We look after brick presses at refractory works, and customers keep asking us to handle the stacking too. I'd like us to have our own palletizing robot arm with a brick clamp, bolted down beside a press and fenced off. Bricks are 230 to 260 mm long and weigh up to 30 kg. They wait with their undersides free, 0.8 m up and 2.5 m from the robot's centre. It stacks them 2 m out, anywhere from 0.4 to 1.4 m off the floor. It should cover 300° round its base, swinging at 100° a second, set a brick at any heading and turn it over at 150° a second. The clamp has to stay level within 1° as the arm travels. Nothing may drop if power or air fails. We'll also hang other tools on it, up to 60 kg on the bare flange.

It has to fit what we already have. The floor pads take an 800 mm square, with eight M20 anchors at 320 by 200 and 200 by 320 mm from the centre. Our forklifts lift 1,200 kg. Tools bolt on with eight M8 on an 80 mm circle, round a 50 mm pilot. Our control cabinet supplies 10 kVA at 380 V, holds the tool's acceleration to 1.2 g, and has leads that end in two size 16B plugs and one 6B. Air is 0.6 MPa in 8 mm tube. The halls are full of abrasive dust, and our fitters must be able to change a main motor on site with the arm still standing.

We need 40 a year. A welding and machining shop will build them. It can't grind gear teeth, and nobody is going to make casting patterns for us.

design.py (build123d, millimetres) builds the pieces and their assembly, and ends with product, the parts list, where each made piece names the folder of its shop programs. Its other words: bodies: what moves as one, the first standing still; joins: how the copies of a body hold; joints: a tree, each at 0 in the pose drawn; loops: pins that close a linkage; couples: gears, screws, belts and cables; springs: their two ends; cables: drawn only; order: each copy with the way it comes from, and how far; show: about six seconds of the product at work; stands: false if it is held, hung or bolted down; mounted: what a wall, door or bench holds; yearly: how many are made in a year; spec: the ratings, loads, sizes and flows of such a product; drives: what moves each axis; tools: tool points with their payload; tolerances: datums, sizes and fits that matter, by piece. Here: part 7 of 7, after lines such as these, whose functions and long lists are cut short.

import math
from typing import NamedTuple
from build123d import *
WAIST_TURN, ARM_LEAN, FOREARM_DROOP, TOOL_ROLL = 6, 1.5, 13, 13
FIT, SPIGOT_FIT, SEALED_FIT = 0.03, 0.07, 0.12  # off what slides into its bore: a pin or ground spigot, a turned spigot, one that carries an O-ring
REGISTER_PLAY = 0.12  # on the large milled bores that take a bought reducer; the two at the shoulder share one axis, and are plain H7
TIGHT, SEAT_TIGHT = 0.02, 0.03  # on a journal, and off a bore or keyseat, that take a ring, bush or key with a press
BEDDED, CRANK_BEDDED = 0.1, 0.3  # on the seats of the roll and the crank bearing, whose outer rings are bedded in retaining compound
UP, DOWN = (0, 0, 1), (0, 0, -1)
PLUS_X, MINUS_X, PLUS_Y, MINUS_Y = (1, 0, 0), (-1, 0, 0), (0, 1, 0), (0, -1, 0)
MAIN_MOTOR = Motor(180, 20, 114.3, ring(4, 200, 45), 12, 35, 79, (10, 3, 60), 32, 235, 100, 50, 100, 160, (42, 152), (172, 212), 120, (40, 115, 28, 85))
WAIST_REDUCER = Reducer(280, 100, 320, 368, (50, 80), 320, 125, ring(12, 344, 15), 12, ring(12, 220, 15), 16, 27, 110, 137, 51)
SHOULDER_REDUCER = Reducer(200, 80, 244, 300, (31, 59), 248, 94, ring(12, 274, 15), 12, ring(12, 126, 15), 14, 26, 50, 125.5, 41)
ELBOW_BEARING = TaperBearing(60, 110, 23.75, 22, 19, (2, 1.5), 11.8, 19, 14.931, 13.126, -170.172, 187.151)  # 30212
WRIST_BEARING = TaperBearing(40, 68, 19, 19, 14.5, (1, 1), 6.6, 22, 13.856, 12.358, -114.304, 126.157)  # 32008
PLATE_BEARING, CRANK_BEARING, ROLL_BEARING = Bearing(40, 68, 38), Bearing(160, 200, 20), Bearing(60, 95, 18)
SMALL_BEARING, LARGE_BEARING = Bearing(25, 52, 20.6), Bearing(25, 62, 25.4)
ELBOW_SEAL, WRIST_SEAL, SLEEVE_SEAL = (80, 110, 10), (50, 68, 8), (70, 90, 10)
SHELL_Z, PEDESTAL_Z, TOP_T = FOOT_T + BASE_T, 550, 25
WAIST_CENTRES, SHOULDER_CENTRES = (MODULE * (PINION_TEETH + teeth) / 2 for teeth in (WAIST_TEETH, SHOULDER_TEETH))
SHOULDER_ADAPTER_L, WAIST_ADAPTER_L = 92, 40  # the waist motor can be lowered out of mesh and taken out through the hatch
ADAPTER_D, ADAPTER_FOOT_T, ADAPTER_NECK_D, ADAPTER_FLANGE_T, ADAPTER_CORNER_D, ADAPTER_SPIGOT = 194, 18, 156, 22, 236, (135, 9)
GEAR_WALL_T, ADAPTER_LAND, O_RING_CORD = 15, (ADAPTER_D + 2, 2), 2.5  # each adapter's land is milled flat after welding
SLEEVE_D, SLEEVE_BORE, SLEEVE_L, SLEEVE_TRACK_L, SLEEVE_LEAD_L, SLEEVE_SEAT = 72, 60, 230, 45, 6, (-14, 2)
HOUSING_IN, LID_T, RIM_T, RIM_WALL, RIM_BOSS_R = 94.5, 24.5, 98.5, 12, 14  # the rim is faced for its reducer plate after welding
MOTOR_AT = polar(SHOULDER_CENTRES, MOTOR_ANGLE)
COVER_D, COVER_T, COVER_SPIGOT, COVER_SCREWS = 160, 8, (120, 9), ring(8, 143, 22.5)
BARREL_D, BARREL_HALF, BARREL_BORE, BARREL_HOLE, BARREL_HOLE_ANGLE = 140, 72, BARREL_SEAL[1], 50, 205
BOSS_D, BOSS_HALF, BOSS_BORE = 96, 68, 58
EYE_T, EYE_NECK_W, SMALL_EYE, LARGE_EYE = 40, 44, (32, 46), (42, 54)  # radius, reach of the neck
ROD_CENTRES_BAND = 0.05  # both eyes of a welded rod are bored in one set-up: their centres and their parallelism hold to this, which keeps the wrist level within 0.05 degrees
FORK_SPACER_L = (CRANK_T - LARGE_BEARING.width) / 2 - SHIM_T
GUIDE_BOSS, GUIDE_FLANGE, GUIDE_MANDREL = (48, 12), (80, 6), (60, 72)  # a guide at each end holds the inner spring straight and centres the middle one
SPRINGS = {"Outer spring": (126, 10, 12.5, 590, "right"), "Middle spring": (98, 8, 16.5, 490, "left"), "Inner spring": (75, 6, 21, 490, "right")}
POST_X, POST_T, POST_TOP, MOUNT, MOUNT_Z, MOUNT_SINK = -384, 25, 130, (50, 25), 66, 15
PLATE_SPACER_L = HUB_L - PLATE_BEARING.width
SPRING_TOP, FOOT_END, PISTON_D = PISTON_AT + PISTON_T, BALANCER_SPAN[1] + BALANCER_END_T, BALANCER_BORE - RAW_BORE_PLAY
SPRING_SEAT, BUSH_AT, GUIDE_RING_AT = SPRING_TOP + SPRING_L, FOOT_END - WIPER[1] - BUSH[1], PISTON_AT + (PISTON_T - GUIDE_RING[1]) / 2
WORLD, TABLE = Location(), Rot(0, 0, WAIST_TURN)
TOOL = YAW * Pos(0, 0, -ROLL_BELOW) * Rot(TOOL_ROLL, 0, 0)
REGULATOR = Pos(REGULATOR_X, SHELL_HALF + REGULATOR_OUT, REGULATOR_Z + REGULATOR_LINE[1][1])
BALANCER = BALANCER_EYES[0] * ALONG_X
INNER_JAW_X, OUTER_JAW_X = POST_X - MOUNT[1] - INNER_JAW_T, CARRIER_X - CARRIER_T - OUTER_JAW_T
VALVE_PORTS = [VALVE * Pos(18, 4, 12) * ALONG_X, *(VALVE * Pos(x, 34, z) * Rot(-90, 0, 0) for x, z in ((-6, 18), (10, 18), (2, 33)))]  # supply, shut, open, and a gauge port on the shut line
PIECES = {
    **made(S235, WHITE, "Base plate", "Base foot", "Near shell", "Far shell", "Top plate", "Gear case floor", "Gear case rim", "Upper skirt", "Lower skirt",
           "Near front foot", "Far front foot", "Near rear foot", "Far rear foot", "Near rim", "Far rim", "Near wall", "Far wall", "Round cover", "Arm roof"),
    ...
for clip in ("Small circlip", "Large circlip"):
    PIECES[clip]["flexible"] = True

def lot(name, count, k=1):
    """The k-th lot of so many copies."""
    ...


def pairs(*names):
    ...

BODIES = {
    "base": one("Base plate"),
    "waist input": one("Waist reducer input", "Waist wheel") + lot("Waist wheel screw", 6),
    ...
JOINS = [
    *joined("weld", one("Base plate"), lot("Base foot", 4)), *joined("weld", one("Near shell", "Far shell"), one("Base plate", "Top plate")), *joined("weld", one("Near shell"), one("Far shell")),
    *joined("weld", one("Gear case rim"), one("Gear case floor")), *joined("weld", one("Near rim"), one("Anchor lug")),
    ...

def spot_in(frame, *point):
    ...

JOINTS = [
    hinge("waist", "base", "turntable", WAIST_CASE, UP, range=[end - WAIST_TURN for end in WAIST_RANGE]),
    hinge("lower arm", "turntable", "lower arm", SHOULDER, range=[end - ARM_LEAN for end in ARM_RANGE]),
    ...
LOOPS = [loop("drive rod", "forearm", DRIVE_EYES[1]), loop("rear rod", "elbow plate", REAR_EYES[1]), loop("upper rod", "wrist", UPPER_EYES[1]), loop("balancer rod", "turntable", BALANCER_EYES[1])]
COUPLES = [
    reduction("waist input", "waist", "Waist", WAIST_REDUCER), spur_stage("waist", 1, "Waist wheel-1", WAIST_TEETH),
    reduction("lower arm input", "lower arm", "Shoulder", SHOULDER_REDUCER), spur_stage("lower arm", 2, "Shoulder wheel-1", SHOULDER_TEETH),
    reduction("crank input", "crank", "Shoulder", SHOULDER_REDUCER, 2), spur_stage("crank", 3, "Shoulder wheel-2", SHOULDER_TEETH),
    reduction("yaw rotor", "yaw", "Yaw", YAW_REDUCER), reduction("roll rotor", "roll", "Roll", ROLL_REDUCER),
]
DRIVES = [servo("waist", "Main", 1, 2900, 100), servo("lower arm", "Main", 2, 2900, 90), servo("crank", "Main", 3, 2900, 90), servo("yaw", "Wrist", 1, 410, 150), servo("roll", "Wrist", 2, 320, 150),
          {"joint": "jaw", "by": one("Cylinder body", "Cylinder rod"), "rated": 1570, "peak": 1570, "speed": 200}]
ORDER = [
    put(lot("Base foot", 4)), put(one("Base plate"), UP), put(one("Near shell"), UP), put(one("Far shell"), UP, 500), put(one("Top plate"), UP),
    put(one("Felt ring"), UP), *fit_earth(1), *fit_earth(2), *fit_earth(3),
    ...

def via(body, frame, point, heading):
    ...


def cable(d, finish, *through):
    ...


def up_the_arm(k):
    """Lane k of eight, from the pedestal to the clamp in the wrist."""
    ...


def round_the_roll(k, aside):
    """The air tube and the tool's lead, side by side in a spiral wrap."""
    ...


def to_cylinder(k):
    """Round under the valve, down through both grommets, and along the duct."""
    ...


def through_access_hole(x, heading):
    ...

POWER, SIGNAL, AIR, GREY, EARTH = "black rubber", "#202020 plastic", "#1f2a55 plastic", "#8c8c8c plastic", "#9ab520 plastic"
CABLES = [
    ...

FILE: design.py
    cable(8, AIR, via("base", REGULATOR, (-15, 0, -27), MINUS_X), via("base", REGULATOR, (-56, -18, 6), (0, -0.45, 1)), via("base", REGULATOR, (-15, -30, 95), (0.3, 0, 1)), through_access_hole(-8, MINUS_Y),
          via("base", WORLD, (-175, 140, 300), (-0.1, -0.45, -1)), *up_the_arm(0), *round_the_roll(0, 3),
          via("clamp", TOOL, (-256, 40, -24), (-0.1, -0.55, 0.85)), *(via("clamp", VALVE_PORTS[0], (0, 0, z), DOWN) for z in (21, 11))),
    *[cable(6, AIR, *to_cylinder(k)) for k in (0, 1)],
]


# ---------------------------------------------------------------- close sizes
def held(datum, *features):
    return {"general": "ISO 2768-mK", "datums": [list(datum), features[0]["at"]], "features": list(features)}


def round_fit(d, z, size="H8", centre=(0, 0)):
    return {"at": [centre[0] + d / 2, centre[1], z], "size": size, "position": 0.08, "ra": 1.6}


def bearing_seats(bearing, *stations):
    return [round_fit(bearing.outer - SEAT_TIGHT, z, [-0.025, 0.025]) for z in stations]


TOLERANCES = {
    "Top plate": held((250, 0, TOP_T), round_fit(WAIST_REDUCER.rear_d + REGISTER_PLAY, TOP_T / 2)),
    "Gear case floor": held((-120, 0, 0), round_fit(SLEEVE_SEAL[1], SLEEVE_SEAL[2] / 2), round_fit(ADAPTER_SPIGOT[0], GEAR_WALL_T / 2, centre=(WAIST_CENTRES, 0))),
    **{f"{name} wall": held((-150, 0, side * GEAR_WALL_T), round_fit(COVER_SPIGOT[0], side * GEAR_WALL_T / 2), round_fit(ADAPTER_SPIGOT[0], side * GEAR_WALL_T / 2, centre=MOTOR_AT))
       for name, side in (("Near", 1), ("Far", -1))},
    "Cable sleeve": held((33, 0, SLEEVE_L), round_fit(SLEEVE_SEAL[0] + SEAT_TIGHT, SLEEVE_L - 8, [-0.015, 0.015]), {**round_fit(SLEEVE_SEAL[0], SLEEVE_TRACK_L / 2, "h8"), "ra": 0.4}),
    "Near reducer plate": held((200, 0, LID_T), round_fit(SHOULDER_REDUCER.front_d, LID_T / 2, "H7")),
    "Far reducer plate": held((200, 0, -LID_T), round_fit(SHOULDER_REDUCER.front_d, -LID_T / 2, "H7")),
    **{f"{name} adapter": held((0, 90, 0), round_fit(ADAPTER_SPIGOT[0] - SEALED_FIT, -1.5, "h8"), round_fit(MAIN_MOTOR.spigot_d, length - 2))
       for name, length in (("Waist", WAIST_ADAPTER_L), ("Shoulder", SHOULDER_ADAPTER_L))},
    "Bearing cheek": held((0, 115, 0), round_fit(CRANK_BEARING.outer + CRANK_BEDDED, 15)),
    "Elbow barrel": held((62, 0, BARREL_HALF), *bearing_seats(ELBOW_BEARING, 45, -45)),
    "Wrist boss": held((41, 0, BOSS_HALF), *bearing_seats(WRIST_BEARING, 45, -45)),
    "Plate hub": held((41, 0, 0), *bearing_seats(PLATE_BEARING, PLATE_BEARING.width / 2)),
    "Roll front": held((0, 65, 0), round_fit(ROLL_BEARING.outer + BEDDED, 9)),
    **{f"{name} eye": held((size[1] - 5, 0, EYE_T / 2), {**round_fit(bearing.outer, 0, "H7"), "position": ROD_CENTRES_BAND})
       for name, size, bearing in (("Upper", SMALL_EYE, SMALL_BEARING), ("Small", SMALL_EYE, SMALL_BEARING), ("Large", LARGE_EYE, LARGE_BEARING))},
    "Fork spacer": {"general": "ISO 2768-fH", "datums": [[14, 0, 0]], "features": [{"at": [14, 0, FORK_SPACER_L], "place": 0.03}]},
    "Plate spacer": {"general": "ISO 2768-fH", "datums": [[22, 0, 0]], "features": [{"at": [22, 0, PLATE_SPACER_L], "place": 0.03}]},
    "together": [[f"{side} wrist plate", "Wrist floor"] for side in ("Near", "Far")] + [[f"{side} rim", f"{side} reducer plate"] for side in ("Near", "Far")]
    + [[f"{side} front foot", "Turntable"] for side in ("Near", "Far")] + [["Gear case rim", "Top plate"]],
}

product = {
    "name": "Palletizing robot arm with brick clamp",
    "yearly": 40,
    "pieces": PIECES,
    "bodies": BODIES,
    "joins": JOINS,
    "joints": JOINTS,
    "loops": LOOPS,
    "couples": COUPLES,
    "drives": DRIVES,
    "springs": [{"copy": f"{name}-1", "from": ["balancer rod", spot_in(BALANCER, 0, 0, SPRING_TOP + flange)], "to": ["balancer barrel", spot_in(BALANCER, 0, 0, SPRING_SEAT - flange)]}
                for name, flange in zip(SPRINGS, (0, 0, GUIDE_FLANGE[1]))],
    "tools": [{"on": "Inner jaw-1", "at": spot_in(TOOL, INNER_JAW_X - 100, 0, MOUNT_Z), "payload_kg": 30}],  # in the clamp; the bare flange carries 60 kg
    "tolerances": TOLERANCES,
    "cables": CABLES,
    "order": ORDER,
    "show": [
        {"move": {"waist": -20, "lower arm": 25, "crank": 5, "roll": -TOOL_ROLL, "jaw": 60}, "seconds": 1.2},
        {"move": {"jaw": 0}, "seconds": 0.4},
        {"move": {"lower arm": -10, "crank": -10}, "seconds": 0.9},
        {"move": {"waist": 80, "yaw": -60, "roll": -180 - TOOL_ROLL}, "seconds": 1.6},
        {"move": {"lower arm": 40, "crank": 40}, "seconds": 1.1},
        {"move": {"jaw": 60}, "seconds": 0.4},
        {"move": {"waist": 0, "lower arm": 0, "crank": 0, "yaw": 0, "roll": 0, "jaw": 0}, "seconds": 1.6},
    ],
    "stands": False,
    "mounted": lot("Base foot", 4) + pairs("Anchor bolt"),
    "spec": {"grams": 950000, "volts": 380, "watts": 10000},  # the mass is an estimate
}
